# Driverless pallet stacker for narrow rack aisles

**Who needs it and why**
- Warehouse operators who run their own fleet and repair it in their own workshop.
- They want pallets moved between floor and rack without a driver, in aisles shared with people on foot.

**Work**
- Carry 1,400 kg with its centre 600 mm from the fork face, and lift it 2,950 mm, in 30 s at most.
- Travel laden at 1 m/s, and stop from full speed within 1 m.
- Turn 90° with a pallet in a 2.5 m aisle.
- Work 2 h between charges, with 20 full lifts an hour and driving half the time. Charging needs no person.

**What it must fit**
- Pallets 1,100 × 1,100 mm. Two openings, each 385 mm wide, lie either side of a 110 mm middle runner. They are 100 mm high from the floor, and no board crosses them at floor level.
- The floor under the first rack level is clear.
- No wider than the pallet, and no more than 650 mm long ahead of it.
- Passes 2.4 m doors with the forks lowered.
- Own mass up to 1,100 kg, for mezzanine floors.
- 24 V on board, with at most 4.9 kW installed.

**Surroundings and rules**
- Dry, level indoor concrete.
- ISO 3691-4 for driverless trucks; stop buttons to IEC 60947-5-1.

**Repair**
- Wheels, battery and the lift's wear parts are changed on site with hand tools, a jack, a hoist and a small press.
- Wear parts come from the trade, in standard sizes.

**Making**
- 300 trucks a year.
- The maker is a steel fabricator that also assembles. Large pieces can't have hard tooling of their own, and its deburring machine takes pieces up to 300 mm.

**Design reasoning**

Positions run from the nose towards the fork tips.

## Carrying 1.4 t without weighing 2.6 t

1. **Legs run under the load.** A counterbalanced truck has at most 650 mm ahead of the pallet. Even with its axle right at the fork face and its mass centre halfway along, it would need 1,400 × 600 / 325 = 2,585 kg, against the 1,100 kg allowed. The pallet is open at floor level and so is the rack, so two legs can go in with the forks.

2. **The forks straddle the legs.** Each fork is a folded channel, 180 mm wide and 60 mm high, with 134 mm between its inner ribs. The 120 × 50 mm leg stands inside, 4 mm under the fork's top plate. Lowered, the fork tops are at 90 mm, under the pallet's 100 mm.

3. **Two load wheels per leg, on a rocker.** The 90 mm fork height limits a wheel to about 85 mm.
   - Standing, the four wheels carry 12.9 kN.
   - Braking towards the forks at full lift adds up to 2.9 kN × 2.7 m / 1.175 m = 6.7 kN, so 4.9 kN a wheel. The 2.7 m are the estimated height of the common mass centre. A single wheel per leg would take 9.8 kN.
   - The leg's root sees 9.8 kN × 0.872 m = 8.5 kN·m. Over a section modulus of 50,000 mm³ that is 171 MPa, of the 335 that S355 bears at this thickness. A rated pallet changes it by 5.6 kN × 0.872 m / 50,000 mm³ = 98 MPa, and a good weld bears at best 100 for 2 million lifts. That leaves no margin, so the root must be made stronger.

4. **The leg's moment goes into a box.** A 50 mm cross beam takes both legs. Four 25 mm gussets and two tongues of the beam lead the moment into the well back, well plates and bay floor around the drive wheel.

## Turning in 2.5 m

5. **One steered drive wheel, in the middle.** Two fixed driven wheels at the nose would have to slide sideways in every turn, because the load wheels can't steer. One wheel turned 90° swings the truck about the load wheels. The nose sweeps 1,450 mm and the pallet's far corners 620 mm.
   - Steering on the spot needs at most 0.6 × 10.1 kN × 75 mm / 4 = 114 N·m, even if the casters carry nothing. The 200 W servo gives 0.64 N·m × 270 × 0.85 = 147 N·m.
   - Rolling at 2 % of the laden weight takes 0.46 kN × 0.115 m = 53 N·m. The 1.5 kW motor gives 130 N·m through 28:1, and 1.2 m/s.
   - Two sprung casters steady the nose.

6. **The brake sits between two limits.** Its 12 N·m × 28 / 0.115 m give 2.9 kN at the tyre. That is 0.127 g laden, and 0.31 g empty. I estimate the empty truck's mass centre 380 mm behind the nose and 625 mm up with the forks down. There it pitches at (380 − 165) / 625 = 0.34 g, so a much stronger brake is ruled out. That is close for an estimate, and to be tested. Empty with the forks up, the centre is at about 1,360 mm and the limit 0.16 g: for this the brake needs a second, weaker step.

7. **The drive plate is screwed, not welded.** It carries the slewing bearing and the steering reducer in seats milled in one set-up. Welding would pull the gears' 160 mm centre distance out of true. Six M12 screws hold it on shims.

## Three metres of lift under a 2.4 m door

8. **Two mast stages.** Single-stage rails for 3,040 mm forks would not pass the door. A third stage would add rails, rollers and play for height that isn't needed. The outer rails end at 2,050 mm. Two leaf chains double the 1,475 mm stroke.

9. **Two cylinders beside the middle, which is left for the camera tower.**
   - The force is [2 × (1,400 + 155) + 165] kg × 9.81 = 32 kN.
   - Two 40 mm bores need 12.8 MPa. Relief is at 16 MPa, where the 5 mm barrel wall sees 73 MPa at its bore.
   - At full lift the 32 mm rod's top stands 1,745 mm above the lug that steadies the cylinder. Taken as pinned over that length, the rod buckles at 35 kN. It carries 16 kN.
   - At 10 L/min the forks rise at about 130 mm/s.
   - Each chain carries 7.6 kN, of its 49.

10. **Bought combined rollers in rolled mast channel.** The payload gives 13.7 kN × 0.804 m / 0.35 m / 2 = 15.8 kN a roller, and 16.4 with the carriage. I estimate 710 MPa on the flange, of 750 allowed. A load off the middle adds to that: this must be worked out, and the rollers set further apart if it fails.

11. **A heavy fork heel.** Each fork brings 6.9 kN × 0.6 m = 4.1 kN·m into a 50 mm heel bar that arches over the legs. The carriage plate above it is 20 mm.

## Seeing, stopping and staying powered

12. **Guarding.** Two laser scanners look out at the front corners, above contact edges 18 mm thick. Docking is held to 0.08 m/s, from which the truck stops in 11 mm. No scanner faces the forks, so that way is limited to 0.3 m/s.

13. **Energy.** Lifting takes about 0.5 kWh an hour, driving 0.4 and electronics 0.1. A 24 V, 135 Ah battery used down to 30 % gives 2.3 kWh. The truck docks onto two copper contacts at its side.

14. **Leads and hoses.**
    - The motor leads hang on the steering axis and twist over 380 mm, so they sweep no room.
    - The fork cable runs over its own sheave, kept taut by a spring.
    - The hoses are rated for 21 MPa and bend on 50 mm.

## Making 300 a year

- **Chassis, mast and carriage:** S355 plate, laser- or flame-cut, with sawn bar and channel, welded. The welds of legs, gussets, forks and carriage plate go right through.
- **Skirt, tower and screen housing:** S235 sheet with rolled corners.
- **Covers:** vacuum-formed ABS deck and front panel; wings cut from sheet and bent hot. Bonded, they make one hood.
- **Turned pieces:** axles, sheaves and pins in C45; glands and pistons in cast iron.
- **Edges:** small plates that hands touch, up to 300 mm, are tumbled. Larger ones are chamfered on the router or brushed by hand.
- **Bought:** wheel gearbox, traction motor, brake, steering servo with its reducer, power pack, bearings, wheels, rollers, chains, battery, controllers and sensors.

## Assembly

1. Weld and paint the frames.
2. Fit the rockers, then the drive plate, drive unit and steering gear.
3. Stand the outer mast on its seats, shim it, and fit sixteen M16 bolts.
4. Lower in the cylinders, fit the casters, then lower in the inner mast with the carriage.
5. Fit the tower, electrics, pump and battery; lay hoses and cables.
6. Fit the skirt and hood, and the isolator's knob last.

## Service

- **Battery:** take off the hood, clamp and stop bar, and slide it out forwards. At 44 kg it takes two people.
- **Load wheels:** prop up the forks, set the leg on blocks, pull the threaded stop pins, free the rocker's pin and take out the rocker. The axles need the press.
- **Drive wheel:** steer it to 90°, so that its bolts face the nose. Take off the skirt, chock the load wheels, jack the nose up by about 170 mm, set it on blocks and undo the five bolts. The wheel then comes out low, between the bumpers.
- **Rod seals:** prop the mast up, unbolt the rod, push it down and unscrew the gland.

## Check against the brief

- **1,400 kg at 600 mm:** not yet met, and to be tested. The sections above leave the leg's root, brake and flange open, and I estimate only about 4 % of sideways slope at full height. That is too little with people about: legs and forks must stand wider, for which the pallet's openings have room. The legs then stand outside the four gussets, so their moment needs a new way into the chassis. The model that follows has none of the changes that this text still asks for, and all of them hold up its release. A tilt-table test must set the load allowed at each height. The ends of the heel weld, estimated at 220 MPa, also need testing. A good weld bears at best 100 MPa for 2 million lifts, so this one may crack after 2 million × (100 / 220)³ = 190,000: the heel must be made stronger there, in a shape to be worked out with the wider forks.
- **Lift 2,950 mm:** met, from 90 to 3,040 mm. There is no free lift: the inner mast rises with the forks from the start.
- **Lift in 30 s:** met by calculation, 23 s.
- **1 m/s:** met nose first with the forks low, at 1.2 m/s; missed forks first or with the forks raised, at 0.3. Forks first, only the fork tips look for people, so a detector across the pallet's full width must be added, which could also allow 1 m/s; its place has to be worked out. Does the buyer accept 0.3 m/s with the forks raised?
- **Stop in 1 m:** about 0.7 m by calculation with 0.1 s of reaction. To be tested, as grip depends on how much the casters' springs carry.
- **2.5 m aisle:** met, 2.27 m with 100 mm free at each side.
- **2 h of work:** to be tested; I expect 2.3 h. Recharging at 50 A takes 1.9 h.
- **Charging without a person:** provided for; docking to be tested.
- **Pallet openings:** met; the forks lie 115 to 295 mm from the centre line, in openings from 55 to 440, and are 90 mm high under 100.
- **Width:** met, 948 mm over the contact edges, of 1,100.
- **Length ahead of the pallet:** met, 577 mm of 650.
- **Doors:** met, 2,136 mm over the beacon, of 2,400.
- **Mass:** 950 kg estimated; to be weighed.
- **24 V and 4.9 kW:** 24 V met, 4.9 kW not yet shown. Motors and rated electronics take 4.82 kW; the coils of brake, contactors and valve, the LED board and the sensors must be added up and fit in the other 80 W.
- **ISO 3691-4:** not yet met, and to be tested. Deck and chassis are notched beside each outer rail, so that down to 120 mm under the deck they stay 28 mm from the moving mast; a straight edge there would leave a 5 mm wide strip only 3 mm away. Below that the bulkhead is 13 mm from it, and ISO 13857 asks for 850 mm behind a slot 28 mm wide, so this gap must be screened too. The rod brackets also come down to 8 mm above the glands. That needs more than a risk assessment: a fixed screen on the outer mast must keep hands out from under them. It comes off for new seals; how high it must reach, below the door's 2.4 m, is still to be checked.
- **Stop buttons:** not yet shown. Bought units fit the 22.5 mm holes, but their order must name IEC 60947-5-1 and their maker declare it.
- **Repair on site:** met for wheels, battery and rod seals. Piston seals are the weak spot: the rod needs 1,590 mm to leave its barrel and the raised mast gives 1,475, so the chains must come off and the inner mast be hoisted partly out. For the inner mast's own rollers it must come out entirely, which takes over 4 m under the hoist's hook. Does the buyer's workshop have that?
- **Standard wear parts:** met for wheels, bearings, seals and chains; missed for the charging contacts, which are made to drawing and must give way to bought ones.
- **No hard tooling for large pieces:** met; the covers need only simple forms.

design.py (build123d, millimetres) builds the pieces and their assembly, and ends with product, the parts list, where each made piece names the folder of its shop programs. Its other words: bodies: what moves as one, the first standing still; joins: how the copies of a body hold; joints: a tree, each at 0 in the pose drawn; stops: copies that meet at the end of a range; couples: gears, screws, belts and cables; rolls: how it runs on the floor; cables: drawn only; order: each copy with the way it comes from, and how far; show: about six seconds of the product at work; along: threaded on before the wire is fixed; carries: the load of its use; yearly: how many are made in a year; spec: the ratings, loads, sizes and flows of such a product; drives: what moves each axis; tools: tool points with their payload; unit: two parts of one bought reducer or screw. Part 1 of 5:

FILE: design.py
"""Driverless slim pallet stacker: 1,400 kg at 600 mm, two-stage mast, 2,950 mm of lift.

x runs across, y from the nose to the fork tips, z up from the floor. Large plates are dimensioned from these datums.
"""

from functools import cache
from math import acos, atan2, cos, degrees, pi, radians, sin, sqrt, tan

from build123d import *


# ---- Body and covers
HALF_WIDTH, BODY_BACK = 425, 320
NOSE_FLAT, BOW_RADIUS, BOW_ANGLE, CORNER_RADIUS = 60, 2000, 7, 90
BOW_SIN, BOW_COS = sin(radians(BOW_ANGLE)), cos(radians(BOW_ANGLE))
BOW_FLAT = (HALF_WIDTH - NOSE_FLAT - BOW_RADIUS * BOW_SIN - CORNER_RADIUS * (1 - BOW_SIN)) / BOW_COS
CORNER_Y = BOW_RADIUS * (1 - BOW_COS) + BOW_FLAT * BOW_SIN + CORNER_RADIUS * BOW_COS
# A bent section starts at the origin along +x: a number is a flat, a pair is a bend (degrees to the left, radius).
BODY_SECTION = [NOSE_FLAT, (BOW_ANGLE, BOW_RADIUS), BOW_FLAT, (90 - BOW_ANGLE, CORNER_RADIUS), BODY_BACK - CORNER_Y]
COVER_T, GLUE_GAP = 4, 0.2
PANEL_BOTTOM, PANEL_TOP = 257, 1190
PANEL_EDGE = [(388, PANEL_BOTTOM), (388, 300), (140, 475, 30), (140, 630, 30), (190, 1050, 30), (350, 1160), (350, PANEL_TOP)]
RECESS_DEPTH = 8
RECESS_Y = COVER_T + RECESS_DEPTH
RECESS_RIM = [(50, 296), (158, 314), (162, 372), (110, 445), (110, 630), (160, 1050), (120, 1125)]
RECESS_FLOOR = [(46, 322), (118, 336), (120, 362), (62, 436), (62, 632), (84, 1030), (66, 1050)]
WING_EDGE = [(110, 453), (112, 632), (131, 845), (161, 1065)]
# The wings' upper and lower edges: (way round the body from the centre line, height)
WING_TOP = [(100, 996), (161, 1065), (249, 1143), (327, 1188), (410, 1222), (480, 1262), (525, 1303), (575, 1325), (640, 1328), (675, 1324), (700, 1306)]
WING_BOTTOM = [(100, 452), (183, 388), (289, 318), (355, 279), (400, 261), (450, 258), (560, 258), (700, 258)]
DECK_NOSE, DECK_TOP, DECK_SLOPE, DECK_BLEND, DECK_RIM, DECK_DRAFT = 1207, 1350, 40, 80, 22, 3
STRIP_Z, STRIP_LENGTH, STRIP_WIDTH, DISC_Z, DISC_D, LENS_T = 722, 380, 36, 992, 40, 6
BUTTON_HOLE = 22.5  # IEC 60947-5-1
FRONT_STOP_Z, SIDE_STOP, WIDE_HOLE, SERVICE_SOCKET = 1155, (203, 1219), 38, (203, 1125)
CONTROL_Y, BUTTON_X, KEY_X, ISOLATOR_X = 75, (-220, -145, 90, 145, 220), 303, -320
DECK_SCREWS = [(x, 210) for x in (-350, -180, 180, 350)]
FINGER_GAP = 28  # from the edges of deck and chassis to what the mast moves past them; ISO 13854 asks 25
COLLAR_D, COLLAR_H, LEGEND_D, LEGEND_T = 72, 9, 48, 1.5  # round the front stop button, and under those at the sides
RATING_AT, RATING_PLATE, GAUGE, GAUGE_UP, GAUGE_HOLE = (282, 1156), (60, 108, 1), (76, 36, 4), 12, 12
SKIRT_T, SKIRT_BOTTOM, SKIRT_TOP, TONGUE_HALF = 4, 35, 255, 88
SLIT_EDGE, SLIT_LIP, SLIT_LIP_OUT = [(TONGUE_HALF, 113), (330, 138)], (97, 328), 12
CORNER_RECESS, CORNER_LAMP, LAMP_Z, LAMP_H = (332, 484), (312, 650), 210, 16
SCANNER_AT, GUARD_Z, GUARD_T, GUARD_D = (396, 30), 160, 10, 120
SCANNER_SCREWS = [(-20, -16), (20, -16)]
WING_LUG_Y, WING_LUG_Z, WING_LUG_T, WING_BLOCK, INSERT_D, INSERT_L = 305, (340, 750, 1160), 5, 20, 7, 12
SKIRT_SCREWS, CLINCH_HOLE = [(135, 186), (300, 186)], 5.4
# The scanner guards stay behind the bumper rails, so the safety edges lead by their whole thickness.
BUMPER_AT, BUMPER_H, BUMPER_T, EDGE_T, SHELF_T = (92, -32, 30), 50, 5, 18, 6
BUMPER_SECTION = [312, (90, 52), 210]
BUMPER_END = (BUMPER_AT[0] + BUMPER_SECTION[0] + BUMPER_SECTION[1][1], BUMPER_AT[1] + BUMPER_SECTION[1][1] + BUMPER_SECTION[2])
CHARGE_AT, CHARGE_BLOCK, CHARGE_T, CHARGE_SCREW_X = (218, 172), (140, 60), 10, 60
CONTACT_X, CONTACT_D, CONTACT_T, CONTACT_STUD, CONTACT_TAIL, LUG_PALM, LUG_L = 24, 36, 10, 16, 14, 2.5, 26
CONTACT_HOLE, CONTACT_THREAD_TO = CONTACT_STUD + 0.5, 4
CONTACT_WASHER, SPRING_WASHER_T, LIVE_GAP = (30, 17, 3), 1.5, 8  # live metal stays so far from the skirt
CHARGE_WINDOW = (2 * (CONTACT_X + LIVE_GAP) + CONTACT_WASHER[0], 2 * LIVE_GAP + CONTACT_WASHER[0])

# ---- Mast: both stages are of one rolled channel, open to the middle
RAIL_X, RAIL_FRONT, RAIL_DEPTH, RAIL_WIDTH, RAIL_WALL, RAIL_FOOT, RAIL_TOP = 368, 265, 130, 50, 20, 40, 2050
RAIL_Y, RAIL_BACK = RAIL_FRONT + RAIL_DEPTH / 2, RAIL_FRONT + RAIL_DEPTH
TRACK, RAIL_GAP = RAIL_DEPTH - 2 * RAIL_WALL, 4
INNER_X, INNER_FOOT, INNER_TOP = RAIL_X - RAIL_WIDTH - RAIL_GAP, 45, 2020  # heights of moving pieces: when lowered
STROKE, MAST_UP = 1475, 200
FORKS_UP = 2 * MAST_UP
OUTER_TIE_Y, OUTER_TIE_T, OUTER_TIE_H = 177, 10, 90
OUTER_TIE_SECTION = [RAIL_X - 40, (90, 40 + OUTER_TIE_T), 61]
INNER_TIE_H, INNER_TIE_T, INNER_TIE_Z, INNER_TIE_HALF = 70, 16, 1935, INNER_X - RAIL_WIDTH
LOWER_TIE_Z, LOWER_TIE_H, LOWER_TIE_T, TIE_SPACER_W, TIE_LAP = 480, 80, 12, 20, 12  # it stands back on two spacers, 29 from the bulkhead
LEDGE_END, LEDGE_DROP = INNER_TIE_HALF - TIE_SPACER_W - 25, 120  # before the spacers the chassis ends a finger's length under the deck, ISO 13857
NOTCH_X, NOTCH_Y = INNER_X + FINGER_GAP, RAIL_FRONT - FINGER_GAP  # so far deck and chassis are cut back before the inner rails
# Combined bearings: 16.4 kN on a roller press the flange with 710 MPa, of the 750 that mast channel bears.
ROLLER_D, ROLLER_W, ROLLER_BORE, ROLLER_RACE, ROLLER_COVER, ROLLER_SHIM = 89.6, 30, 45, 62, 4, 2
SIDE_ROLLER_D, SIDE_ROLLER_W, SIDE_ROLLER_AXLE, SIDE_PLAY = 26, 22, 10, 0.2  # it runs on the web; the shim is picked for this play
SIDE_ROLLER_Z = RAIL_GAP + RAIL_WIDTH - RAIL_WALL - ROLLER_SHIM - SIDE_PLAY - SIDE_ROLLER_D / 2
STUB_PILOT, STUB_BEVEL, STUB_POCKET, STUB_FLOOR = 36, 7, 36, 5
MAST_ROLLER_Z, CARRIAGE_ROLLER_Z = (95, 525), (117, 467)
WEB_ROWS = (-28, 28)  # holes in the webs lie beside the side rollers' path
MAST_BOLT_Z, MAST_BOLT_RISE, MAST_SHIM_T = (110, 1080), 160, 2  # the shims are picked to fill the gap as welded
MAST_BOLTS = [(RAIL_Y + y, z + rise) for z in MAST_BOLT_Z for rise in (0, MAST_BOLT_RISE) for y in WEB_ROWS]
FRAME_X = RAIL_X + MAST_SHIM_T
STOP_W, STOP_H, STOP_T, STOP_ROWS = 80, 22, 16, (-20, 20)
OVERRUN = 8  # the pistons end the stroke while the carriage is still so far under its upper stops
STOP_Z = (CARRIAGE_ROLLER_Z[0] - (ROLLER_D + STOP_H) / 2, CARRIAGE_ROLLER_Z[1] + STROKE + OVERRUN + (ROLLER_D + STOP_H) / 2)
MAST_GUARD_T, MAST_GUARD_SCREWS = 2, [(RAIL_Y + WEB_ROWS[1], z) for z in (1400, 1900)]
CYLINDER_X, CYLINDER_Y, BORE, BARREL_D, BARREL_L, ROD_D = 280, 220, 40, 50, 1543, 32
LEAD_IN, BARREL_MOUTH, ROD_END = 15, 44, 29  # the cones over which the seals are fitted: degrees and end diameters
BASE_H, BASE_PLUG, BASE_SPIGOT, PORT_Z, PISTON_H, PISTON_LAND = 30, 5, 20, 15, 79, 31
SLEEVE_D, SLEEVE_LAP, SLEEVE_H, GLAND_THREAD, GLAND_PITCH, GLAND_IN, GLAND_OUT = 58, 20, 52, 48, 1.5, 36, 14
GLAND_PILOT, GLAND_O_RING = 44, (40.8, -33, -30.3)  # grooves: diameter, from, to
GLAND_GROOVES, ROD_SEAL, WIPER, PISTON_SEAL = [GLAND_O_RING, (45.5, -4, 0)], (39, -14, -8), (38, 8, 12), (33, 5, 12)
# Pilots centre the piston on the rod, the sleeve on the barrel and the gland in the sleeve, within 0.1 in all.
# Piston and rod run on guide rings, which leave 0.15 for that at full stroke and keep the iron 0.2 off the steel.
ROD_SEAT, BARREL_PILOT, PILOT_PLAY, METAL_GAP, GUIDE_PLAY = 51, 49.6, 0.03, 0.5, 0.1
PILOT_L = SLEEVE_LAP + 2
PISTON_GUIDE, ROD_GUIDE = (37, 17, 26.7), (35, -27.7, -18)  # for guide tape 1.5 x 9.7
BASE_POCKET, BASE_FLOOR, PISTON_HOLE, SLEEVE_THREAD = 22, 8, 12.5, 19
SLEEVE_RELIEF = (GLAND_THREAD + 0.5, SLEEVE_H - SLEEVE_THREAD - 5, SLEEVE_H - SLEEVE_THREAD)
SEAL_LIP, BASE_WASHER_T, WASHER_T = 1, 5, 1.6  # a seal's lip is so much tighter than what it runs on
G14, G14_PITCH = 13.16, 1.337  # G1/4 port, ISO 228
HOSE_D, HOSE_BEND = 12, 50  # hose SAE 100R17 DN6, for 21 MPa, and its least bending radius
ANCHOR_LUG_Z, ANCHOR_LUG_T, CYLINDER_FLOAT, LUG_T, ROD_BRACKET_T = 1665, 40, 2, 25, 30
ROD_BRACKET_Z = INNER_TIE_Z + INNER_TIE_H - ROD_BRACKET_T
CHAIN_X, CHAIN_D, SHEAVE_R, SHEAVE_W, SHEAVE_Z, SHEAVE_LUG_T = 215, 12, 48, 38, 1872, 10
SHEAVE_X, SHEAVE_Y = (CHAIN_X, -CHAIN_X, -60), RAIL_FRONT + INNER_TIE_T / 2  # the third carries the fork cable
CHAIN_Y, SHEAVE_D, SHEAVE_LUG_W, WINDOW_PLAY = (SHEAVE_Y - SHEAVE_R, SHEAVE_Y + SHEAVE_R), 104, 48, 0.6
FORK_CABLE_D, CABLE_ROOT, CABLE_GROOVE, KEEPER_GAP = 6, 85, 7, 2
CABLE_R = (CABLE_ROOT + FORK_CABLE_D) / 2
# A spring keeps the fork cable taut: 28 N as fitted, 62 N when the chains have worn by 60 mm, 17 N when they are taken up by 20.
SPRING_WIRE, SPRING_D, SPRING_FREE, SPRING_FITTED = 2, 20, 135, 185  # lengths inside the eyes
EYE_Z, EYE_BORE, EYE_WIRE, GRIP_OFFSET, GRIP_SLEEVE = 17, 16, 6, 12, (45, 115)
TENSIONER_AT = (SHEAVE_X[2] - GRIP_OFFSET, SHEAVE_Y - CABLE_R)
CHAIN_PITCH, LINK_H, LINK_T, LINK_GAP = 15.875, 15, 2.44, 0.04  # leaf chain BL534, ISO 4347 LH1034, laced 3 x 4
LINK_X = [k * (3 * LINK_T + 2 * LINK_GAP) for k in (-1, 0, 1)]
ANCHOR_STUD, ANCHOR_HEAD, ANCHOR_PIN_Z, ANCHOR_RISE, ANCHOR_SLOT, NUT_H = 90, 30, 22.5, 30, (2.7, 16.5), 14.8
BEARING_BORE, BEARING_D, BEARING_W, BEARING_RACE, SPACER_T = 20, 47, 14, 28.6, 2  # 6204
BEARING_SEAT = BEARING_D - 0.02  # N7
SHEAVE_BEARING_W = 18  # 4204
ANCHOR_D, ANCHOR_PIN_D, BREATHER_Z, SEAL_RING_T = 26, 6, 8, 1.5
SHEAVE_PLAY, CLIP_PLAY = 1, 0.3  # between the welded lugs, and under the circlip, whose shim is picked to suit the lugs as painted
SHEAVE_GRIP = SHEAVE_W + 2 * SPACER_T + SHEAVE_PLAY + 2 * SHEAVE_LUG_T
CLIP_AT = SHEAVE_GRIP + SPACER_T + CLIP_PLAY
SHEAVE_TREAD, CLIP_GROOVE = 22, (19, CLIP_AT, CLIP_AT + 1.3)  # DIN 471

# ---- Carriage, forks and load
FORK_FACE, FORK_X, FORK_L, FORK_W, FORK_H, FORK_T, FORK_TOP, FORK_BEND = 525, 205, 1150, 180, 60, 8, 90, 20
FORK_SECTION = [FORK_W / 2 - FORK_BEND, (90, FORK_BEND), FORK_H - FORK_BEND]
FORK_TIP, FORK_RIB_T, FORK_NOSE_T, FORK_NOSE_H = 110, 15, 5, 34
NOSE_INSET, NOSE_FLARE, NOSE_BEND = 3, 62, 13  # the nose flares to the fork's full width, where it meets the flanges
FLARE_SIN, FLARE_COS = sin(radians(NOSE_FLARE)), cos(radians(NOSE_FLARE))
FLARE_L = (FORK_TIP - NOSE_INSET - FORK_NOSE_T * FLARE_COS - NOSE_BEND * (1 - FLARE_COS)) / FLARE_SIN
FORK_NOSE_SECTION = [FORK_W / 2 - FLARE_L * FLARE_COS - NOSE_BEND * FLARE_SIN, (NOSE_FLARE, NOSE_BEND), FLARE_L]
CARRIAGE_W, CARRIAGE_T, CARRIAGE_TOP, ANCHOR_BLOCK_Z, BRACE_Z = 680, 20, 540, 200, 470
HEEL_T, HEEL_TOP, CHEEK_X = 50, 170, INNER_X - RAIL_WIDTH - RAIL_GAP - CARRIAGE_T
PALLET_SENSOR_AT, FORK_NOSE_Y = (0, 115), FORK_FACE + FORK_L - NOSE_INSET  # the sensor faces the pallet's middle, where block and boards leave no gap
# Each fork tip sensor's lead runs in a tube on the inner rib, behind that rib's face, and on through the heel bar.
CONDUIT_D, CONDUIT_BORE, CONDUIT_L, HEEL_CLIP_Z = 10, 6, 1000, 138
CONDUIT_X = FORK_X - FORK_SECTION[0] - sqrt((FORK_BEND - FORK_T) * (FORK_BEND - FORK_T - CONDUIT_D))
CONDUIT_Z = FORK_TOP - FORK_BEND + CONDUIT_D / 2
PALLET, PALLET_GAP, PALLET_BOARD, PALLET_RUNNER = 1100, 100, 25, 110
CARTON, CARTON_GAP, LOAD_SHIFT = (560, 394, 494), 8, 35

# ---- Chassis
CLEARANCE, LEG_W, LEG_H, BEAM_Y, BEAM_W = 28, 120, 50, RAIL_BACK + 3, 70
LEG_START, LEG_END, LEG_NOSE_Y, LEG_TIP, LEG_CHEEK_T = BEAM_Y + BEAM_W, 1230, 1450, 1495, 12
# A rated pallet changes the stress by 50 to 80 MPa above the gussets' welds, and by 105 before their toes, as in the leg's own root.
BEAM_TOP, BEAM_WAIST, TONGUE_Y, WELL_BACK_Y, FLOOR_BACK = CLEARANCE + LEG_H, 25, 280, 372, 404
GUSSET_X, GUSSET_T = (147, 205), 25
BOX_HALF = GUSSET_X[1] + GUSSET_T
ROCKER_Y, ROCKER_ARM, ROCKER_T, LOAD_WHEEL_D, LOAD_WHEEL_W, AXLE_END = 1340, 55, 10, 85, 70, 16
ROCKER_SWING, ROCKER_STOP_AT, ROCKER_STOP_D, ROCKER_STOP_HOLE = 6, 28.5, 8, 14
ROCKER_STOP_SEAT = ROCKER_STOP_D - 0.03
ROCKER_HALF = LOAD_WHEEL_W / 2 + SPACER_T
PLATE_T, WELL_X, DRIVE_PLATE_Z, DRIVE_PLATE_T = 12, 162, 330, 20
DRIVE_PLATE_TOP, DRIVE_SHIM_T, FLOOR_T = DRIVE_PLATE_Z + DRIVE_PLATE_T, 2, 20  # the shims are picked to suit the floor as welded
DRIVE_PLATE_SCREWS, DRIVE_PLATE_TAIL = [(122, 46), (-151, 127), (151, 197), (-151, 197), (110, 295), (-110, 295)], 142
TOOLING_HOLES = [(-150, 160), (150, 110), (70, 315), (-70, 315)]  # the drive plate is screwed down by them while its seats are milled
SIDE_TOOLING_HOLES = [(200, z) for z in (400, 780, 1160)]  # under the hood; they hold a side plate while its edges are broken
BAY_FLOOR = DRIVE_PLATE_Z - DRIVE_SHIM_T
FLOOR_Z = BAY_FLOOR - FLOOR_T
PISTON_Z = BAY_FLOOR + BASE_H + BASE_PLUG
ROD_L = ROD_BRACKET_Z - PISTON_Z - ROD_SEAT
BULKHEAD_Y, BULKHEAD_T, TOP_PLATE_Z = 247, 5, 1268
FRAME_TOP = TOP_PLATE_Z + PLATE_T
POST_D, COVER_POST_L, DECK_POST_L = 16, HALF_WIDTH - COVER_T - FRAME_X - PLATE_T, DECK_TOP - COVER_T - FRAME_TOP
CASTER_X, CASTER_Y, CASTER_H, CASTER_D, CASTER_W, CASTER_TRAIL, CASTER_PLATE_T = 285, 150, 175, 130, 55, 35, 6
CASTER_HOLES = [(x, y) for x in (-52.5, 52.5) for y in (-40, 40)]
FLOOR_WAY_D, FLOOR_WAYS = 32, [(338, 218), (-338, 218)]  # cable ways through the bay floor
WALL_WAY_X, WALL_WAY_Z, WALL_WAY_D, GROMMET_BORE = 115, 410, 40, 32
CABLE_BRACKET_Z, CABLE_GLAND_AT, CABLE_CLIP_Y, CABLE_CLIP_TAB = 1066, (0, TENSIONER_AT[1]), 388, 12
LEAD_D, BUS_CLIP_X, BUS_Z = 4, (-20, 45), 688

# ---- Drive and steering
DRIVE_Y, WHEEL_D, WHEEL_W, WHEEL_RIM, WHEEL_WEB, WHEEL_PCD = 165, 230, 75, 180, 12, 80
AXLE_Z = WHEEL_D / 2
GEARBOX_H, COUNTER_X, HELICAL_Z, HELICAL_W, HELICAL_RATIO, BEVEL_RATIO = 161, 76, 127, 14, 4, 7
DOG_R, DOG_W, SPIGOT_H = 158, 20, 4
WHEEL_BEARING_X, COUNTER_BEARING_Z, WHEEL_SEAL_X = (30, 100), (80, 105), 23
MODULE, RING_TEETH, PINION_TEETH, BACKLASH, RING_W, PINION_W, REDUCER_RATIO = 2.5, 108, 20, 0.15, 20, 24, 50
RING_Z = AXLE_Z + GEARBOX_H
SLEW_BORE, SLEW_RACE, SLEW_D, SLEW_H, SLEW_INNER_PCD, SLEW_OUTER_PCD = 150, 210, 270, 30, 176, 244
# Ring gear, slewing bearing and reducer sit in machined seats, which hold the gears' distance within 0.15 of the 0.4 that the backlash allows.
SLEW_SEAT, RING_HUB = 3, 230
STEER_ANGLE, STEER_DISTANCE = 215, MODULE * (RING_TEETH + PINION_TEETH) / 2
STEER_X, STEER_Y = STEER_DISTANCE * cos(radians(STEER_ANGLE)), DRIVE_Y + STEER_DISTANCE * sin(radians(STEER_ANGLE))
PINION_Z, PINION_BORE, KEY_W, KEYWAY_TO = RING_Z - 2, 16, 5, 10.3  # DIN 6885
REDUCER_H, REDUCER_NOSE, REDUCER_PCD, SERVO_H, FLANGE_T = 85, 44, 78, 110, 8
MOTOR_H, MOTOR_PCD, BRAKE_H, BRAKE_PCD, ENCODER_H, ENCODER_PCD = 230, 128, 52, 112, 26, 58
BRAKE_D, BRAKE_DISC, GUIDE_POSTS, GUIDE_POST_L, HOME_SWITCH_AT = 130, 95, [(-38, 22), (38, 22)], 120, (0, DRIVE_Y + DOG_R - 8)
# The brake's 12 N m x 28 give 2.9 kN at the tyre: 0.125 g laden, and 0.3 g empty, of the 0.34 g at which the truck pitches.
# With 0.1 s of reaction the laden truck stops from 1.2 m/s in 0.72 m, from 0.3 m/s in 67 mm, and from its docking speed of 0.08 m/s in 11 of the safety edge's 18 mm.
BRAKE_TORQUE = 12

# ---- Power and control
PUMP_AT, BLOCK_W, BLOCK_H, PAD_T, PUMP_BOLT_X = (225, 112, 625), 120, 70, 8, (-45, 45)
PAD_SLEEVE_D, PUMP_MOTOR_H, PUMP_PORTS, SOCKET_H, SOCKET_PITCH = 16, 190, [(-25, 18), (25, 52)], 8, 24
PUMP_STUD_AT, PRESSURE_SENSOR_AT, PRESSURE_SENSOR_H = [(-22, -24), (22, -4)], (50, -50), 40
BATTERY_AT, BATTERY, TRAY_T, CLAMP_X, CLAMP_W = (-272, 117), (180, 140, 720), 3, -212, 44
BATTERY_TOP, BATTERY_PLUG, BATTERY_PLUG_H = BAY_FLOOR + TRAY_T + BATTERY[2], (-30, 35), 22
BATTERY_BUS = (-20, -5)  # the CAN socket of its management
TRAY_SECTION = [BATTERY[1] - 3, (90, 7), 30]  # open to the front, where the battery slides out
BATTERY_STOP, BATTERY_STOP_SCREWS = (90, 16, 16), [(-25, 0), (25, 0)]
BATTERY_STOP_AT = (-230, BATTERY_AT[1] - (BATTERY[1] + BATTERY_STOP[1]) / 2 - 0.5)
CLAMP_RISE = 40
CLAMP_SECTION = [CLAMP_RISE - 7, (90, 7), BULKHEAD_Y - BATTERY_AT[1] + BATTERY[1] / 2 - 11, (-90, 4), 24]
CLAMP_SCREWS = [(CLAMP_X + x, BATTERY_TOP + 28) for x in (-11, 11)]
BATTERY_SCREWS = [(CLAMP_X - BATTERY_AT[0], y) for y in (-45, 45)]
HEAT_PLATE, HEAT_T, EAR_T, EAR_IN = (-172, 242, 700, 1055), 10, 4, 7
HEAT_SCREWS = [(-160, 1043), (95, 1043), (-160, 712), (230, 712)]
ISOLATOR, ISOLATOR_FOOT_Y, ISOLATOR_REACH, ISOLATOR_DEPTH, ISOLATOR_SCREWS = (70, 70, 60), 188, 60, 38.5, [(-25, 0), (25, 0)]
ISOLATOR_SECTION = [40, (-DECK_SLOPE, 4), ISOLATOR_REACH + ISOLATOR[1] / 2]
ISOLATOR_IN, ISOLATOR_OUT, SPINDLE, SPINDLE_FOOT, SPINDLE_TOP, KNOB_SEAT = (0, -10), (0, -47), 8, 20, 8, 12
# Flanged units: x, z, width, height, depth, and their rows of sockets
POWER_UNITS = {
    "fuse": (-104, 995, 120, 76, 34, ("battery power traction", "steering pump control")),
    "contactor": (-138, 905, 60, 90, 60, ("in coil", "out")),
    "second_contactor": (-70, 905, 60, 90, 60, ("coil in", "out")),
    "branch": (-110, 800, 120, 100, 34, ("converter in traction_minus", "steering_minus pump pump_minus", "steering minus traction")),
    "traction": (112, 790, 140, 170, 55, ("U V W", "minus key bus", "encoder off", "bus_on plus")),
    "pump": (168, 965, 124, 160, 50, ("plus off key", "minus bus_on bus", "motor motor_minus valve")),
    "converter": (72, 965, 64, 130, 36, ("computer safety", "plus board", "minus"))}
LOGIC_UNITS = {
    "steering": (-125, 635, 110, 110, 40, ("plus off bus", "minus key home", "encoder motor")),
    "computer": (-72, 1165, 196, 160, 60, ("battery screen depth navigation hood", "radio board supply bus safety")),
    "safety": (84, 1185, 100, 150, 70, ("forks right_edge", "brake speed left_edge hood", "contactor steering left_scanner supply",
                                        "angle computer right_scanner pump", "height second_contactor traction pressure")),
    "radio": (168, 1094, 56, 72, 30, ("computer",)),
    "sounder": (225, 1094, 50, 70, 30, ("board",)),
    "frame": (339, 1190, 56, 76, 30, ("board hood", "computer safety"))}
HOOD_BOX_X, HOOD_BOX = -28, (132, 76, 22, ("left_stop lamp front_stop pendant right_stop frame", "2 1 6 5 4 3 gauge"))  # the numbers are the deck's controls
FAN_AT, FAN, FAN_T, FAN_HOLES = (-212, 1180), 80, 25, [(-35.75, 35.75), (35.75, -35.75)]
BOARD_T, IO_BOARD_AT, IO_BOARD, IO_POST = 1.6, (194, 1182), (100, 90), 10
IO_HOLES = [(x, y) for x in (-45, 45) for y in (-40, 40)]
IO_PLUGS = [(x, y) for y in (-36, 36) for x in (-30, -10, 10, 30)]
LED_BOARD, LED_BOARD_Z, LED_PLUG, BOSS_L = (64, 500), 770, (0, 180), 12
LED_HOLES = [(x, y) for x in (-26, 26) for y in (-235, -80, 80, 190)]
DRAW_WIRE_AT, DRAW_WIRE_SCREWS, JUNCTION_AT, JUNCTION = (-85, 418), [(-43, 0), (43, 0)], (-46, 356), (112, 80, 30, ("left mast right pallet",))
# The taut fork cable turns on a saddle before it reaches its clip. At full lift the saddle stands beside the sheave.
CABLE_ARM_T, CABLE_ARM_W, CABLE_ARM_Y, CABLE_ARM_DROP, CABLE_ARM_BEND = 4, 32, 425, 110, 12
SADDLE_R, SADDLE_TURN, SADDLE_TIP, SADDLE_GAP = 36, 110, 10, 8  # its tip leans away from the cable
SADDLE_FRONT = SHEAVE_Y + SHEAVE_D / 2 + SADDLE_GAP
CABLE_ARM_SECTION = [CABLE_ARM_DROP - CABLE_ARM_BEND, (90, CABLE_ARM_BEND), CABLE_ARM_Y - CABLE_ARM_BEND - SADDLE_FRONT - SADDLE_R, (SADDLE_TURN, SADDLE_R), SADDLE_TIP]

# ---- Tower
TOWER_Y, TOWER_W, TOWER_DEPTH, TOWER_T, TOWER_R, TOWER_FOOT_T, TOWER_TOP, CAP_T = 118, 160, 90, 3, 27, 10, 1872, 8
TOWER_Z = FRAME_TOP + TOWER_FOOT_T
TOWER_SECTION = [TOWER_W / 2 - TOWER_R, (90, TOWER_R), TOWER_DEPTH - TOWER_R]
TOWER_SCREWS, TOWER_WAY = [(x, y) for x in (-100, 100) for y in (140, 200)], (150, 100, 40)
CASE_Y, CASE_Z, CASE_W, CASE_H, CASE_DEPTH, CASE_T, CASE_R = 75, 1364, 350, 284, 110, 2, 25
CASE_SECTION = [CASE_W / 2 - CASE_R, (90, CASE_R), CASE_DEPTH - 2 * CASE_R, (90, CASE_R), (CASE_W - TOWER_W) / 2 - CASE_R]
SCREEN_Z, BEZEL, DISPLAY, SCREEN_WINDOW = 1513, (292, 238, 8), (254, 184), (256, 200)
SCREEN_SCREWS = [(x, y) for x in (-136, 136) for y in (-110, 110)]
CASE_SCREWS = [(150, 1400), (150, 1625)]  # on each side; they blank the threads for a pendant's holder
HEAD_Y, HEAD_Z, HEAD, HEAD_WALL, HEAD_R = 42, TOWER_TOP + CAP_T, (186, 110, 197), 2, 18
HEAD_WAY = (136, 100, 22)
HEAD_SECTION = [HEAD[0] / 2 - HEAD_R, (90, HEAD_R), HEAD[1] - 2 * HEAD_R, (90, HEAD_R), HEAD[0] / 2 - HEAD_R - 0.25]
BROW, BROW_Y, BROW_WALL, BROW_EDGE, BROW_DRAFT = (HEAD[0] + 16, HEAD[1] + 16, 40), HEAD_Y + HEAD[1] / 2, 3, 7, 1.5  # it stays 17 from the outer tie
MOUNT, LENS_X, LENS_Z, LENS_HOLE, MOUNT_FOOT_X = (150, HEAD[2], 12), (-45, 45), 80, 32, (-55, 55)
HEAD_SCREWS, CAMERA_SCREWS = [(x, z) for x in (-66, 66) for z in (24, 140)], [(0, LENS_Z - 28), (0, LENS_Z + 28)]
BROW_SCREWS = [(x, HEAD_WALL + (MOUNT[2] - HEAD[1]) / 2) for x in MOUNT_FOOT_X]
BEACON, BEACON_SCREW_X, DEPTH_CAMERA_Z, DEPTH_SCREW_X = (140, 84, 56), (-45, 45), 1828, (-42, 42)
SIDES = (1, -1)
EDGE_BREAK = 0.3  # cut edges of plates that a hand meets are chamfered, brushed or tumbled so much before painting; they are drawn sharp


# ---------------------------------------------------------------- features that many pieces share
ADD, CUT, KEEP = Mode.ADD, Mode.SUBTRACT, Mode.INTERSECT
CLEAR = {3: 3.4, 4: 4.5, 5: 5.5, 6: 6.6, 8: 9, 10: 11, 12: 13.5, 16: 17.5}  # ISO 273, medium


def block(xs, ys, zs, mode=ADD):
    """A box between two values on each axis."""
    with Locations(tuple(sum(span) / 2 for span in (xs, ys, zs))):
        Box(*(abs(b - a) for a, b in (xs, ys, zs)), mode=mode)


def rounds(d, start, end, at=((0, 0),), plane=Plane.XY, mode=ADD):
    """Round bosses at points of a plane, from start to end along its normal."""
    with Locations(*[plane.location * Pos(u, v, (start + end) / 2) for u, v in at]):
        Cylinder(d / 2, abs(end - start), mode=mode)


def holes(d, start, end, at=((0, 0),), plane=Plane.XY):
    rounds(d, start, end, at, plane, CUT)


def pad(sketch, start, end, plane=Plane.XY, mode=ADD):
    """A sketch laid on a plane and extruded from start to end along its normal."""
    extrude(plane.offset(start) * sketch, amount=end - start, dir=plane.z_dir, mode=mode)


def outline(corners):
    """A polygon; a corner's third number is its radius."""
    turning = sum(a[0] * b[1] - a[1] * b[0] for a, b in zip(corners, corners[1:] + corners[:1]))
    with BuildSketch() as sketch:
        Polygon(*[c[:2] for c in corners[::1 if turning > 0 else -1]], align=None)
        for x, y, radius in (c for c in corners if len(c) == 3):
            fillet(sketch.vertices().sort_by_distance((x, y, 0))[0], radius)
    return sketch.sketch


def both_halves(corners):
    """The corners of a right half, and those of the left after them."""
    return [*corners, *[(-x, *rest) for x, *rest in reversed(corners)]]


def oblong(width, height, radius, at=(0, 0)):
    """A rectangle with round corners, or with round ends."""
    with BuildSketch() as sketch, Locations(at):
        if 2 * radius < min(width, height):
            RectangleRounded(width, height, radius)
        else:
            SlotOverall(max(width, height), min(width, height), rotation=90 * (height > width))
    return sketch.sketch


def turned(profile, plane=Plane.XY, mode=ADD):
    """A profile of (diameter, height) revolved about a plane's normal."""
    half = plane.location * (Plane.XZ * outline([(d / 2, *rest) for d, *rest in profile]))
    revolve(half, Axis(plane.origin, plane.z_dir), mode=mode)


def groove(d, low, high):
    turned([(d, low), (d + 10, low), (d + 10, high), (d, high)], mode=CUT)


def circle_of(count, pcd, start=0):
    return [(pcd / 2 * cos(radians(start + 360 * k / count)), pcd / 2 * sin(radians(start + 360 * k / count))) for k in range(count)]


def run_length(run):
    return radians(abs(run[0])) * run[1] if isinstance(run, tuple) else run


def station(section, way):
    """The place at that way along a bent section: x runs on, y points into the sheet."""
    place = Location()
    for k, run in enumerate(section):
        step = way if k == len(section) - 1 else min(way, run_length(run))
        if isinstance(run, tuple):
            centre = run[1] if run[0] > 0 else -run[1]
            place = place * Pos(0, centre) * Rot(0, 0, run[0] * step / run_length(run)) * Pos(0, -centre)
        else:
            place = place * Pos(step, 0)
        way -= step
    return place


def band(section, near, far, span=None, both=False):
    """The face between two depths of a bent section, over a span of its way; both adds the left half."""
    ends = [sum(map(run_length, section[:k])) for k in range(len(section) + 1)]
    first, last = span or (0, ends[-1])

    def point(way, depth):
        return (station(section, way) * Pos(0, depth)).position

    with BuildSketch() as sketch:
        with BuildLine():
            for run, a, b in zip(section, ends, ends[1:]):
                a, b = max(a, first), min(b, last)
                for depth in (near, far) if a < b else ():
                    if isinstance(run, tuple):
                        ThreePointArc(point(a, depth), point((a + b) / 2, depth), point(b, depth))
                    else:
                        Line(point(a, depth), point(b, depth))
            for way in (first, last):
                Line(point(way, near), point(way, far))
        make_face()
        if both:
            mirror(about=Plane.YZ)
    return sketch.sketch


def gear_outline(teeth):
    """Involute spur teeth, 20 degrees, with a tooth on +x."""
    pitch = MODULE * teeth / 2
    base, tip, root = pitch * cos(radians(20)), pitch + MODULE, pitch - 1.25 * MODULE

    def flank(radius, tooth, side):
        pressure = acos(base / max(radius, base))
        half = (pi * MODULE / 2 - BACKLASH) / (2 * pitch) + tan(radians(20)) - radians(20) - tan(pressure) + pressure
        angle = 2 * pi * tooth / teeth + side * half
        return radius * cos(angle), radius * sin(angle)

    foot = max(base, root)
    with BuildLine() as tooth:
        for side in SIDES:
            Spline(*[flank(foot + (tip - foot) * (k / 5) ** 1.5, 0, side) for k in range(6)])
            if foot > root:
                Line(flank(root, 0, side), flank(foot, 0, side))
        ThreePointArc(flank(tip, 0, -1), (tip, 0), flank(tip, 0, 1))
        RadiusArc(flank(root, 0, 1), flank(root, 1, -1), -root)
    return Face(Wire([edge.rotate(Axis.Z, 360 * k / teeth) for k in range(teeth) for edge in tooth.edges()]))


def facing_front(x, y, z):
    """A piece's z points to the nose, its y up."""
    return Pos(x, y, z) * Plane.XZ.location


def facing_side(x, y, z, side=1):
    """A piece's z points to the right (or left), its y up."""
    return Plane((x, y, z), x_dir=(0, side, 0), z_dir=(side, 0, 0)).location


def upright_pair(x, thickness, y=0, z=0):
    """Two like plates, their inner faces x from the centre line."""
    return [facing_side(x, y, z), facing_side(-x - thickness, y, z)]


def level_pair(x, y, z, height):
    """A piece on the right, and the same turned over on the left."""
    return [Pos(x, y, z), Pos(-x, y, z + height) * Rot(0, 180, 0)]


def spots(place, points, height=0):
    """Places at points of another place's plane."""
    return [place * Pos(u, v, height) for u, v in points]


def on_deck(x):
    """A control's place on the deck's slope."""
    return Pos(x, CONTROL_Y, DECK_NOSE + CONTROL_Y * tan(radians(DECK_SLOPE))) * Rot(DECK_SLOPE, 0, 0)


# ---------------------------------------------------------------- covers
def body_plan(depth, back):
    """The body's plan, so far under its skin."""
    with BuildSketch() as plan:
        add(band(BODY_SECTION, depth, 80, both=True))
        add(outline(both_halves([(HALF_WIDTH - 75, 60), (HALF_WIDTH - 75, 200), (HALF_WIDTH - depth, 200), (HALF_WIDTH - depth, back)])))
    return plan.sketch


@cache
def panel_form(depth):
    """All that lies behind the front panel's face (0) or behind its back (the wall)."""
    with BuildPart() as form:
        pad(body_plan(COVER_T + depth, BODY_BACK), PANEL_BOTTOM - 40, PANEL_TOP + 40)
        rim = Plane.XZ.offset(-COVER_T - depth + 2) * outline(both_halves(RECESS_RIM))
        floor = Plane.XZ.offset(-RECESS_Y - depth) * outline(both_halves(RECESS_FLOOR))
        loft([rim, floor], ruled=True, mode=CUT)
    return form.part


def panel_outline():
    return outline(both_halves(PANEL_EDGE))


def make_front_panel():
    face, back = panel_form(0), panel_form(COVER_T)
    with BuildPart() as panel:
        add(face)
        add(back, mode=CUT)
        pad(panel_outline(), -100, 0, Plane.XZ, KEEP)
        pad(oblong(STRIP_WIDTH, STRIP_LENGTH, STRIP_WIDTH, (0, STRIP_Z)), -30, 0, Plane.XZ, CUT)
        holes(DISC_D, -30, 0, [(0, DISC_Z)], Plane.XZ)
        holes(BUTTON_HOLE, -30, 0, [(0, FRONT_STOP_Z)], Plane.XZ)
    return panel.part


def wing_trim(edge, beyond):
    """What is cut off a wing beyond one of its edges, square to the sheet all round the corner."""
    curve = Edge.make_spline([Vector(way, z) for way, z in edge])
    cuts = []
    for point in (curve @ (k / 48) for k in range(49)):
        across = Plane.YZ * outline([(-4, point.Y), (COVER_T + 4, point.Y), (COVER_T + 4, point.Y + beyond), (-4, point.Y + beyond)])
        cuts.append(station(BODY_SECTION, point.X) * across)
    return cuts


@cache
def wing_blank():
    with BuildSketch() as waist:
        with BuildLine():
            edge = Spline(*WING_EDGE, (170, 1125))
            Polyline(edge @ 1, (170, 1400), (500, 1400), (500, 200), (390, 200), edge @ 0)
        make_face()
        fillet(waist.vertices().sort_by_distance((*WING_EDGE[0], 0))[0], 60)
    with BuildPart() as wing:
        pad(band(BODY_SECTION, 0, COVER_T), PANEL_BOTTOM - 20, DECK_TOP)
        pad(waist.sketch, -BODY_BACK - 10, 10, Plane.XZ, KEEP)
        loft(wing_trim(WING_TOP, 400), mode=CUT)
        loft(wing_trim(WING_BOTTOM, -300), mode=CUT)
        holes(BUTTON_HOLE, RAIL_X, HALF_WIDTH, [SIDE_STOP], Plane.YZ)
    return wing.part


def make_right_wing():
    blank = wing_blank()
    with BuildPart() as wing:
        add(blank)
        holes(BUTTON_HOLE, RAIL_X, HALF_WIDTH, [SERVICE_SOCKET], Plane.YZ)
    return wing.part


def make_left_wing():
    """Upside down, as it lies on the right wing's form."""
    blank = wing_blank()
    with BuildPart() as wing:
        mirror(blank, about=Plane.XY)
    return wing.part


def make_wing_block():
    with BuildPart() as wing_block:
        block((-WING_BLOCK / 2, WING_BLOCK / 2), (-30, 30), (0, WING_BLOCK))
        holes(INSERT_D, 0, WING_BLOCK)
    return wing_block.part


def make_wing_lug():
    with BuildPart() as lug:
        pad(outline([(WING_BLOCK / 2 - COVER_POST_L, -20), (9, -20, 5), (9, 20, 5), (WING_BLOCK / 2 - COVER_POST_L, 20)]), 0, WING_LUG_T)
        holes(8, 0, WING_LUG_T)
    return lug.part


@cache
def deck_form(depth):
    """All that lies under the deck's face (0) or under its back (the wall)."""
    foot, back, slope = PANEL_TOP - 30, BODY_BACK + 40, tan(radians(DECK_SLOPE))
    nose, top = DECK_NOSE - depth / cos(radians(DECK_SLOPE)), DECK_TOP - depth
    side = [(-10, foot), (back, foot), (back, top), ((top - nose) / slope, top, DECK_BLEND - depth), (-10, nose - 10 * slope)]
    with BuildPart() as form:
        pad(body_plan(COVER_T + depth, back), foot, DECK_TOP + 10)
        walls = [f for f in form.faces() if abs(f.normal_at().Z) < 0.1 and f.center().Y < back - 1]
        draft(walls, Plane.XY.offset(PANEL_TOP), DECK_DRAFT)
        pad(outline(side), -500, 500, Plane.YZ, KEEP)
        crown = [f for f in form.faces() if f.normal_at().Z > 0.5]
        rim = [e for f in crown for e in f.edges() if sum(e in g.edges() for g in crown) == 1 and e.center().Y < back - 1]
        fillet(rim, DECK_RIM - depth)
    return form.part


def deck_opening():
    """Open to the back, so that the hood slides on round tower, cylinders and mast."""
    mast, back, tower = FRAME_X + PLATE_T + 3, RAIL_FRONT - FINGER_GAP, TOWER_W / 2 + 2
    near, far, front = CYLINDER_X - 29, CYLINDER_X + 29, CYLINDER_Y - 29
    return outline(both_halves([(tower, TOWER_Y - 2, TOWER_R), (tower, back), (near, back), (near, front, 24), (far, front, 24), (far, back),
                                (NOTCH_X, back, 8), (NOTCH_X, RAIL_FRONT - 3),
                                (mast, RAIL_FRONT - 3, 8), (mast, BODY_BACK + 20)]))


def make_deck():
    face, back = deck_form(0), deck_form(COVER_T)
    with BuildPart() as deck:
        add(face)
        add(back, mode=CUT)
        block((-500, 500), (-10, BODY_BACK), (PANEL_TOP + GLUE_GAP, DECK_TOP + 10), KEEP)
        pad(deck_opening(), PANEL_TOP, DECK_TOP + 10, mode=CUT)
        for x in (*BUTTON_X, KEY_X):
            holes(BUTTON_HOLE, -10, 10, plane=Plane(on_deck(x)))
        holes(WIDE_HOLE, -10, 10, plane=Plane(on_deck(ISOLATOR_X)))
        holes(GAUGE_HOLE, -10, 10, [(0, GAUGE_UP)], Plane(on_deck(0)))
        holes(CLEAR[6], DECK_TOP - 10, DECK_TOP, DECK_SCREWS)
        holes(WIDE_HOLE, -HALF_WIDTH, HALF_WIDTH, [SIDE_STOP], Plane.YZ)
    return deck.part


def make_strip_lens():
    with BuildPart() as lens:
        pad(oblong(STRIP_WIDTH - 0.2, STRIP_LENGTH - 0.2, STRIP_WIDTH), 0, LENS_T)
    return lens.part


def make_disc_lens():
    with BuildPart() as lens:
        rounds(DISC_D - 0.2, 0, LENS_T)
    return lens.part


def make_rating_plate():
    with BuildPart() as plate:
        pad(oblong(*RATING_PLATE[:2], 4), 0, RATING_PLATE[2])
    return plate.part


def make_board_boss():
    with BuildPart() as boss:
        rounds(10, 0, BOSS_L)
        holes(2.3, 0, BOSS_L)
    return boss.part


def make_skirt():
    lower_edge = [(TONGUE_HALF, SKIRT_BOTTOM, 8), (*SLIT_EDGE[0], 8), SLIT_EDGE[1], (500, SLIT_EDGE[1][1]), (500, SKIRT_TOP)]
    with BuildPart() as skirt:
        pad(band(BODY_SECTION, 0, SKIRT_T, both=True), SKIRT_BOTTOM, SKIRT_TOP)
        pad(outline(both_halves(lower_edge)), -BODY_BACK - 10, 10, Plane.XZ, KEEP)
        pad(band(BODY_SECTION, -2, 8, CORNER_RECESS, both=True), SKIRT_BOTTOM, GUARD_Z + GUARD_T, mode=CUT)
        pad(band(BODY_SECTION, -2, 8, CORNER_LAMP, both=True), LAMP_Z, LAMP_Z + LAMP_H, mode=CUT)
        holes(CLEAR[6], -HALF_WIDTH, HALF_WIDTH, SKIRT_SCREWS, Plane.YZ)
        holes(CLINCH_HOLE, -HALF_WIDTH, -RAIL_X, [(CHARGE_AT[0] + s * CHARGE_SCREW_X, CHARGE_AT[1]) for s in SIDES], Plane.YZ)
        pad(oblong(*CHARGE_WINDOW, 8, CHARGE_AT), -HALF_WIDTH, -RAIL_X, Plane.YZ, CUT)
    return skirt.part


def make_skirt_lip():
    """Stands out over the scanner's slit."""
    with BuildPart() as lip:
        pad(band(BODY_SECTION, -SLIT_LIP_OUT, SKIRT_T, SLIT_LIP), 0, SKIRT_T)
    return lip.part


def make_scanner_guard():
    with BuildPart() as guard:
        rounds(GUARD_D, 0, GUARD_T)
        holes(CLEAR[4], 0, GUARD_T, SCANNER_SCREWS)
    return guard.part


def make_scanner_body():
    with BuildPart() as body:
        pad(oblong(64, 62, 10), -42, 0)
        holes(4, -10, 0, SCANNER_SCREWS)
        rounds(12, -41, -31, [(0, -22)], Plane.XZ)
    return body.part


def make_scanner_hood():
    with BuildPart() as hood:
        turned([(0, -42), (60, -42), (48, -74, 5), (0, -74)])
    return hood.part


def make_corner_lamp():
    with BuildPart() as lamp:
        pad(band(BODY_SECTION, -2, 7, CORNER_LAMP), 0, LAMP_H)
    return lamp.part


def make_bumper_rail():
    with BuildPart() as rail:
        pad(band(BUMPER_SECTION, 0, BUMPER_T), 0, BUMPER_H)
    return rail.part


def make_bumper_shelf():
    x, y = BUMPER_AT[0], BUMPER_AT[1] + BUMPER_T
    radius = BUMPER_SECTION[1][1] - BUMPER_T
    out, side, well = BUMPER_END[0] - BUMPER_T, FRAME_X + PLATE_T, WELL_X + PLATE_T
    with BuildPart() as shelf:
        pad(outline([(x, y), (out, y, radius), (out, BUMPER_END[1]), (side, 310), (side, 240), (400, 220, 20), (400, 95, 40), (340, 38, 40), (well, 38),
                     (well, 20), (x, 20)]), 0, SHELF_T)
    return shelf.part

def make_safety_edge():
    """Two rubber ribs on a common foot."""
    flat, (_, radius), tail = BUMPER_SECTION
    half = [(0, 0), (-EDGE_T, 0, 8), (-EDGE_T, 21, 8), (-6, 21)]
    profile = outline([*half, *[(u, BUMPER_H - v, *r) for u, v, *r in reversed(half)]])
    with BuildPart() as edge:
        with BuildLine() as path:
            FilletPolyline((0, 0), (flat + radius, 0), (flat + radius, radius + tail), radius=radius)
        sweep(Plane.YZ * profile, path.line)
    return edge.part


def charging_outline():
    return oblong(*CHARGE_BLOCK, 8)


def make_charging_block():
    with BuildPart() as insulator:
        pad(charging_outline(), 0, CHARGE_T)
        holes(CLEAR[4], 0, CHARGE_T, [(s * CHARGE_SCREW_X, 0) for s in SIDES])
        holes(CONTACT_HOLE, 0, CHARGE_T, [(s * CONTACT_X, 0) for s in SIDES])
    return insulator.part


def make_charging_contact():
    """Pad and stud in one. A nut holds it in the block; the cable's lug is screwed to the stud's end, copper on copper."""
    face = CHARGE_T + CONTACT_T
    with BuildPart() as contact:
        turned([(0, -CONTACT_TAIL), (CONTACT_STUD - 3, -CONTACT_TAIL), (CONTACT_STUD, 1.5 - CONTACT_TAIL), (CONTACT_STUD, CHARGE_T), (CONTACT_D, CHARGE_T),
                (CONTACT_D, face - 2), (CONTACT_D - 4, face), (0, face)])
        holes(6, -CONTACT_TAIL, 0)
    return contact.part


def make_cable_lug():
    with BuildPart() as lug:
        pad(oblong(13, 22, 6, (0, 4.5)), 0, LUG_PALM)
        rounds(9.5, -LUG_L, -12, [(0, 2 * LUG_PALM)], Plane.XZ)
        holes(7, -LUG_L, -16, [(0, 2 * LUG_PALM)], Plane.XZ)
        holes(CLEAR[6], 0, LUG_PALM)
    return lug.part


# ---------------------------------------------------------------- tower
def tower_way(sizes=TOWER_WAY):
    y, width, depth = sizes
    return oblong(width, depth, 12, (0, y))


def make_tower_foot():
    with BuildPart() as foot:
        pad(outline(both_halves([(114, TOWER_Y - 4, 8), (114, TOWER_Y + TOWER_DEPTH + 5, 8)])), 0, TOWER_FOOT_T)
        pad(tower_way(), 0, TOWER_FOOT_T, mode=CUT)
        holes(8, 0, TOWER_FOOT_T, TOWER_SCREWS)
    return foot.part


def make_tower_column():
    with BuildPart() as column:
        pad(band(TOWER_SECTION, 0, TOWER_T, both=True), 0, TOWER_TOP - TOWER_Z)
        holes(30, -TOWER_T, 0, [(0, SCREEN_Z - TOWER_Z), (0, DEPTH_CAMERA_Z - TOWER_Z)], Plane.XZ)
        holes(CLINCH_HOLE, -TOWER_T, 0, [(x, DEPTH_CAMERA_Z - TOWER_Z) for x in DEPTH_SCREW_X], Plane.XZ)
    return column.part


def make_tower_back():
    with BuildPart() as back:
        block((TOWER_T - TOWER_W / 2, TOWER_W / 2 - TOWER_T), (0, TOWER_TOP - TOWER_Z), (0, TOWER_T))
    return back.part


def make_tower_cap():
    with BuildPart() as cap:
        pad(outline(both_halves([(HEAD[0] / 2 + 3, HEAD_Y - 3, 16), (HEAD[0] / 2 + 3, TOWER_Y + TOWER_DEPTH + 2, 16)])), 0, CAP_T)
        pad(tower_way(HEAD_WAY), 0, CAP_T, mode=CUT)
        holes(CLEAR[5], 0, CAP_T, [(x, HEAD_Y + HEAD_WALL + MOUNT[2] / 2) for x in MOUNT_FOOT_X])
    return cap.part


def make_screen_case():
    with BuildPart() as case:
        pad(band(CASE_SECTION, 0, CASE_T, both=True), 0, CASE_H)
        pad(oblong(*SCREEN_WINDOW, 4, (0, SCREEN_Z - CASE_Z)), -CASE_T, 0, Plane.XZ, CUT)
        holes(CLINCH_HOLE, -CASE_T, 0, [(x, z + SCREEN_Z - CASE_Z) for x, z in SCREEN_SCREWS], Plane.XZ)
        holes(CLINCH_HOLE, -CASE_W / 2, CASE_W / 2, [(y - CASE_Y, z - CASE_Z) for y, z in CASE_SCREWS], Plane.YZ)
    return case.part


def make_screen_case_lid():
    half = [(CASE_W / 2, 0, CASE_R), (CASE_W / 2, CASE_DEPTH, CASE_R), (TOWER_W / 2 + 0.2, CASE_DEPTH), (TOWER_W / 2 + 0.2, TOWER_Y - CASE_Y - 0.2, TOWER_R)]
    with BuildPart() as lid:
        pad(outline(both_halves(half)), 0, CASE_T)
    return lid.part


def make_screen():
    with BuildPart() as screen:
        pad(oblong(*BEZEL[:2], 10), 0, BEZEL[2])
        chamfer(screen.edges().group_by(Axis.Z)[-1], 3)
        pad(oblong(SCREEN_WINDOW[0] - 2, SCREEN_WINDOW[1] - 2, 5), -32, 0)
        rounds(16, -40, -32)
        pad(oblong(*DISPLAY, 1), BEZEL[2] - 3, BEZEL[2], mode=CUT)
        holes(CLEAR[4], 0, BEZEL[2], SCREEN_SCREWS)
    return screen.part


def make_screen_glass():
    with BuildPart() as glass:
        pad(oblong(*DISPLAY, 1), BEZEL[2] - 3, BEZEL[2] - 1)
    return glass.part


def make_head_shell():
    with BuildPart() as shell:
        pad(band(HEAD_SECTION, 0, HEAD_WALL, both=True), 0, HEAD[2])
        holes(LENS_HOLE, -HEAD_WALL, 0, [(x, LENS_Z) for x in LENS_X], Plane.XZ)
        holes(CLEAR[4], -HEAD_WALL, 0, HEAD_SCREWS, Plane.XZ)
    return shell.part


def head_cap_form(depth):
    """All that lies under the cap's face (0) or under its back (the wall)."""
    with BuildPart() as form:
        extrude(oblong(BROW[0] - 2 * depth, BROW[1] - 2 * depth, HEAD_R + 8 - depth), BROW[2] - depth, taper=BROW_DRAFT)
        fillet(form.edges().group_by(Axis.Z)[-1], BROW_EDGE - depth)
    return form.part


def make_head_cap():
    face, back = head_cap_form(0), head_cap_form(BROW_WALL)
    with BuildPart() as cap:
        add(face)
        add(back, mode=CUT)
        holes(CLEAR[5], 0, BROW[2], BROW_SCREWS)
        holes(CLEAR[4], 0, BROW[2], [(x, 0) for x in BEACON_SCREW_X])
        holes(16, 0, BROW[2])
    return cap.part


def make_lens_hood():
    with BuildPart() as hood:
        turned([(LENS_HOLE, 0), (54, 0), (54, 10), (50, 14), (46, 14), (LENS_HOLE, 3)])
    return hood.part


def make_camera_mount():
    width, height, thick = MOUNT
    with BuildPart() as mount:
        block((-width / 2, width / 2), (0, height), (0, thick))
        holes(LENS_HOLE, 0, thick, [(x, LENS_Z) for x in LENS_X])
        holes(4, 0, thick, HEAD_SCREWS + CAMERA_SCREWS)
        for start in (0, height - 16):
            holes(5, -start - 16, -start, [(x, thick / 2) for x in MOUNT_FOOT_X], Plane.XZ)
    return mount.part


def make_navigation_camera():
    with BuildPart() as camera:
        pad(oblong(136, 40, 8), -38, 0)
        pad(oblong(24, 70, 6), -EAR_T, 0)
        for x in LENS_X:
            turned([(0, 0), (30, 0), (30, 11.5), (25, 11.5), (22, 9), (0, 11)], Plane((x, 0, 0)))
        rounds(14, -46, -38)
        holes(CLEAR[4], -EAR_T, 0, [(x, z - LENS_Z) for x, z in CAMERA_SCREWS])
    return camera.part


def make_depth_camera():
    with BuildPart() as camera:
        pad(outline([(0, -26), (0, 26), (-46, 26, 6), (-46, 10, 4), (-16, -26, 4)]), -34, 34, Plane((0, 0, 0), x_dir=(0, 0, -1), z_dir=(1, 0, 0)))
        pad(oblong(98, 24, 6), 0, EAR_T)
        rounds(14, 0, 2, [(-20, 0), (0, 0), (20, 0)], Plane((0, -8, 30.9), x_dir=(1, 0, 0), z_dir=(0, -5, 6)))
        rounds(14, -8, 0)
        holes(CLEAR[4], 0, EAR_T, [(x, 0) for x in DEPTH_SCREW_X])
    return camera.part


def make_beacon():
    with BuildPart() as beacon:
        pad(oblong(*BEACON[:2], 34), 0, BEACON[2])
        fillet(beacon.edges().group_by(Axis.Z)[-1], 16)
        rounds(12, -10, 0)
        holes(4, 0, 12, [(x, 0) for x in BEACON_SCREW_X])
    return beacon.part


# ---------------------------------------------------------------- controls, for 22.5 mm holes
def make_stop_button(head=56):
    with BuildPart() as button:
        turned([(0, -38), (22, -38), (22, 0), (32, 0), (32, 6), (24, 6), (24, 10), (head, 10), (head, 22, 8), (0, 25)])
    return button.part


def make_stop_collar():
    with BuildPart() as collar:
        turned([(BUTTON_HOLE, 0), (COLLAR_D, 0), (COLLAR_D, COLLAR_H, 1), (COLLAR_D - 5, COLLAR_H, 1), (COLLAR_D - 10, LEGEND_T), (BUTTON_HOLE, LEGEND_T)])
    return collar.part


def make_charge_gauge():
    """A flat display that is bonded to the deck; its lead leaves the stub sideways."""
    with BuildPart() as gauge:
        pad(oblong(*GAUGE[:2], GAUGE[1]), 0, GAUGE[2])
        chamfer(gauge.edges().group_by(Axis.Z)[-1], 1.5)
        pad(oblong(GAUGE[0] - 12, GAUGE[1] - 12, GAUGE[1]), GAUGE[2] - 0.5, GAUGE[2], mode=CUT)
        rounds(GAUGE_HOLE - 0.5, -13, 0)
    return gauge.part


def make_push_button():
    with BuildPart() as button:
        turned([(0, -38), (22, -38), (22, 0), (30, 0), (30, 8, 2), (23, 8), (23, 12, 2), (0, 12)])
    return button.part


def make_key_switch():
    with BuildPart() as switch:
        turned([(0, -38), (22, -38), (22, 0), (32, 0), (28, 16, 2), (0, 16)])
        pad(oblong(24, 30, 9, (0, 28)), -2, 2, Plane.XZ)
    return switch.part


def make_service_socket():
    """Takes the hand pendant's plug, under a sprung flap."""
    with BuildPart() as socket:
        pad(oblong(66, 60, 8), 0, 3)
        rounds(22, -38, 0)
        turned([(0, 3), (40, 3), (40, 9, 3), (0, 9)])
        rounds(8, -14, 14, [(22, 6)], Plane.YZ)
    return socket.part
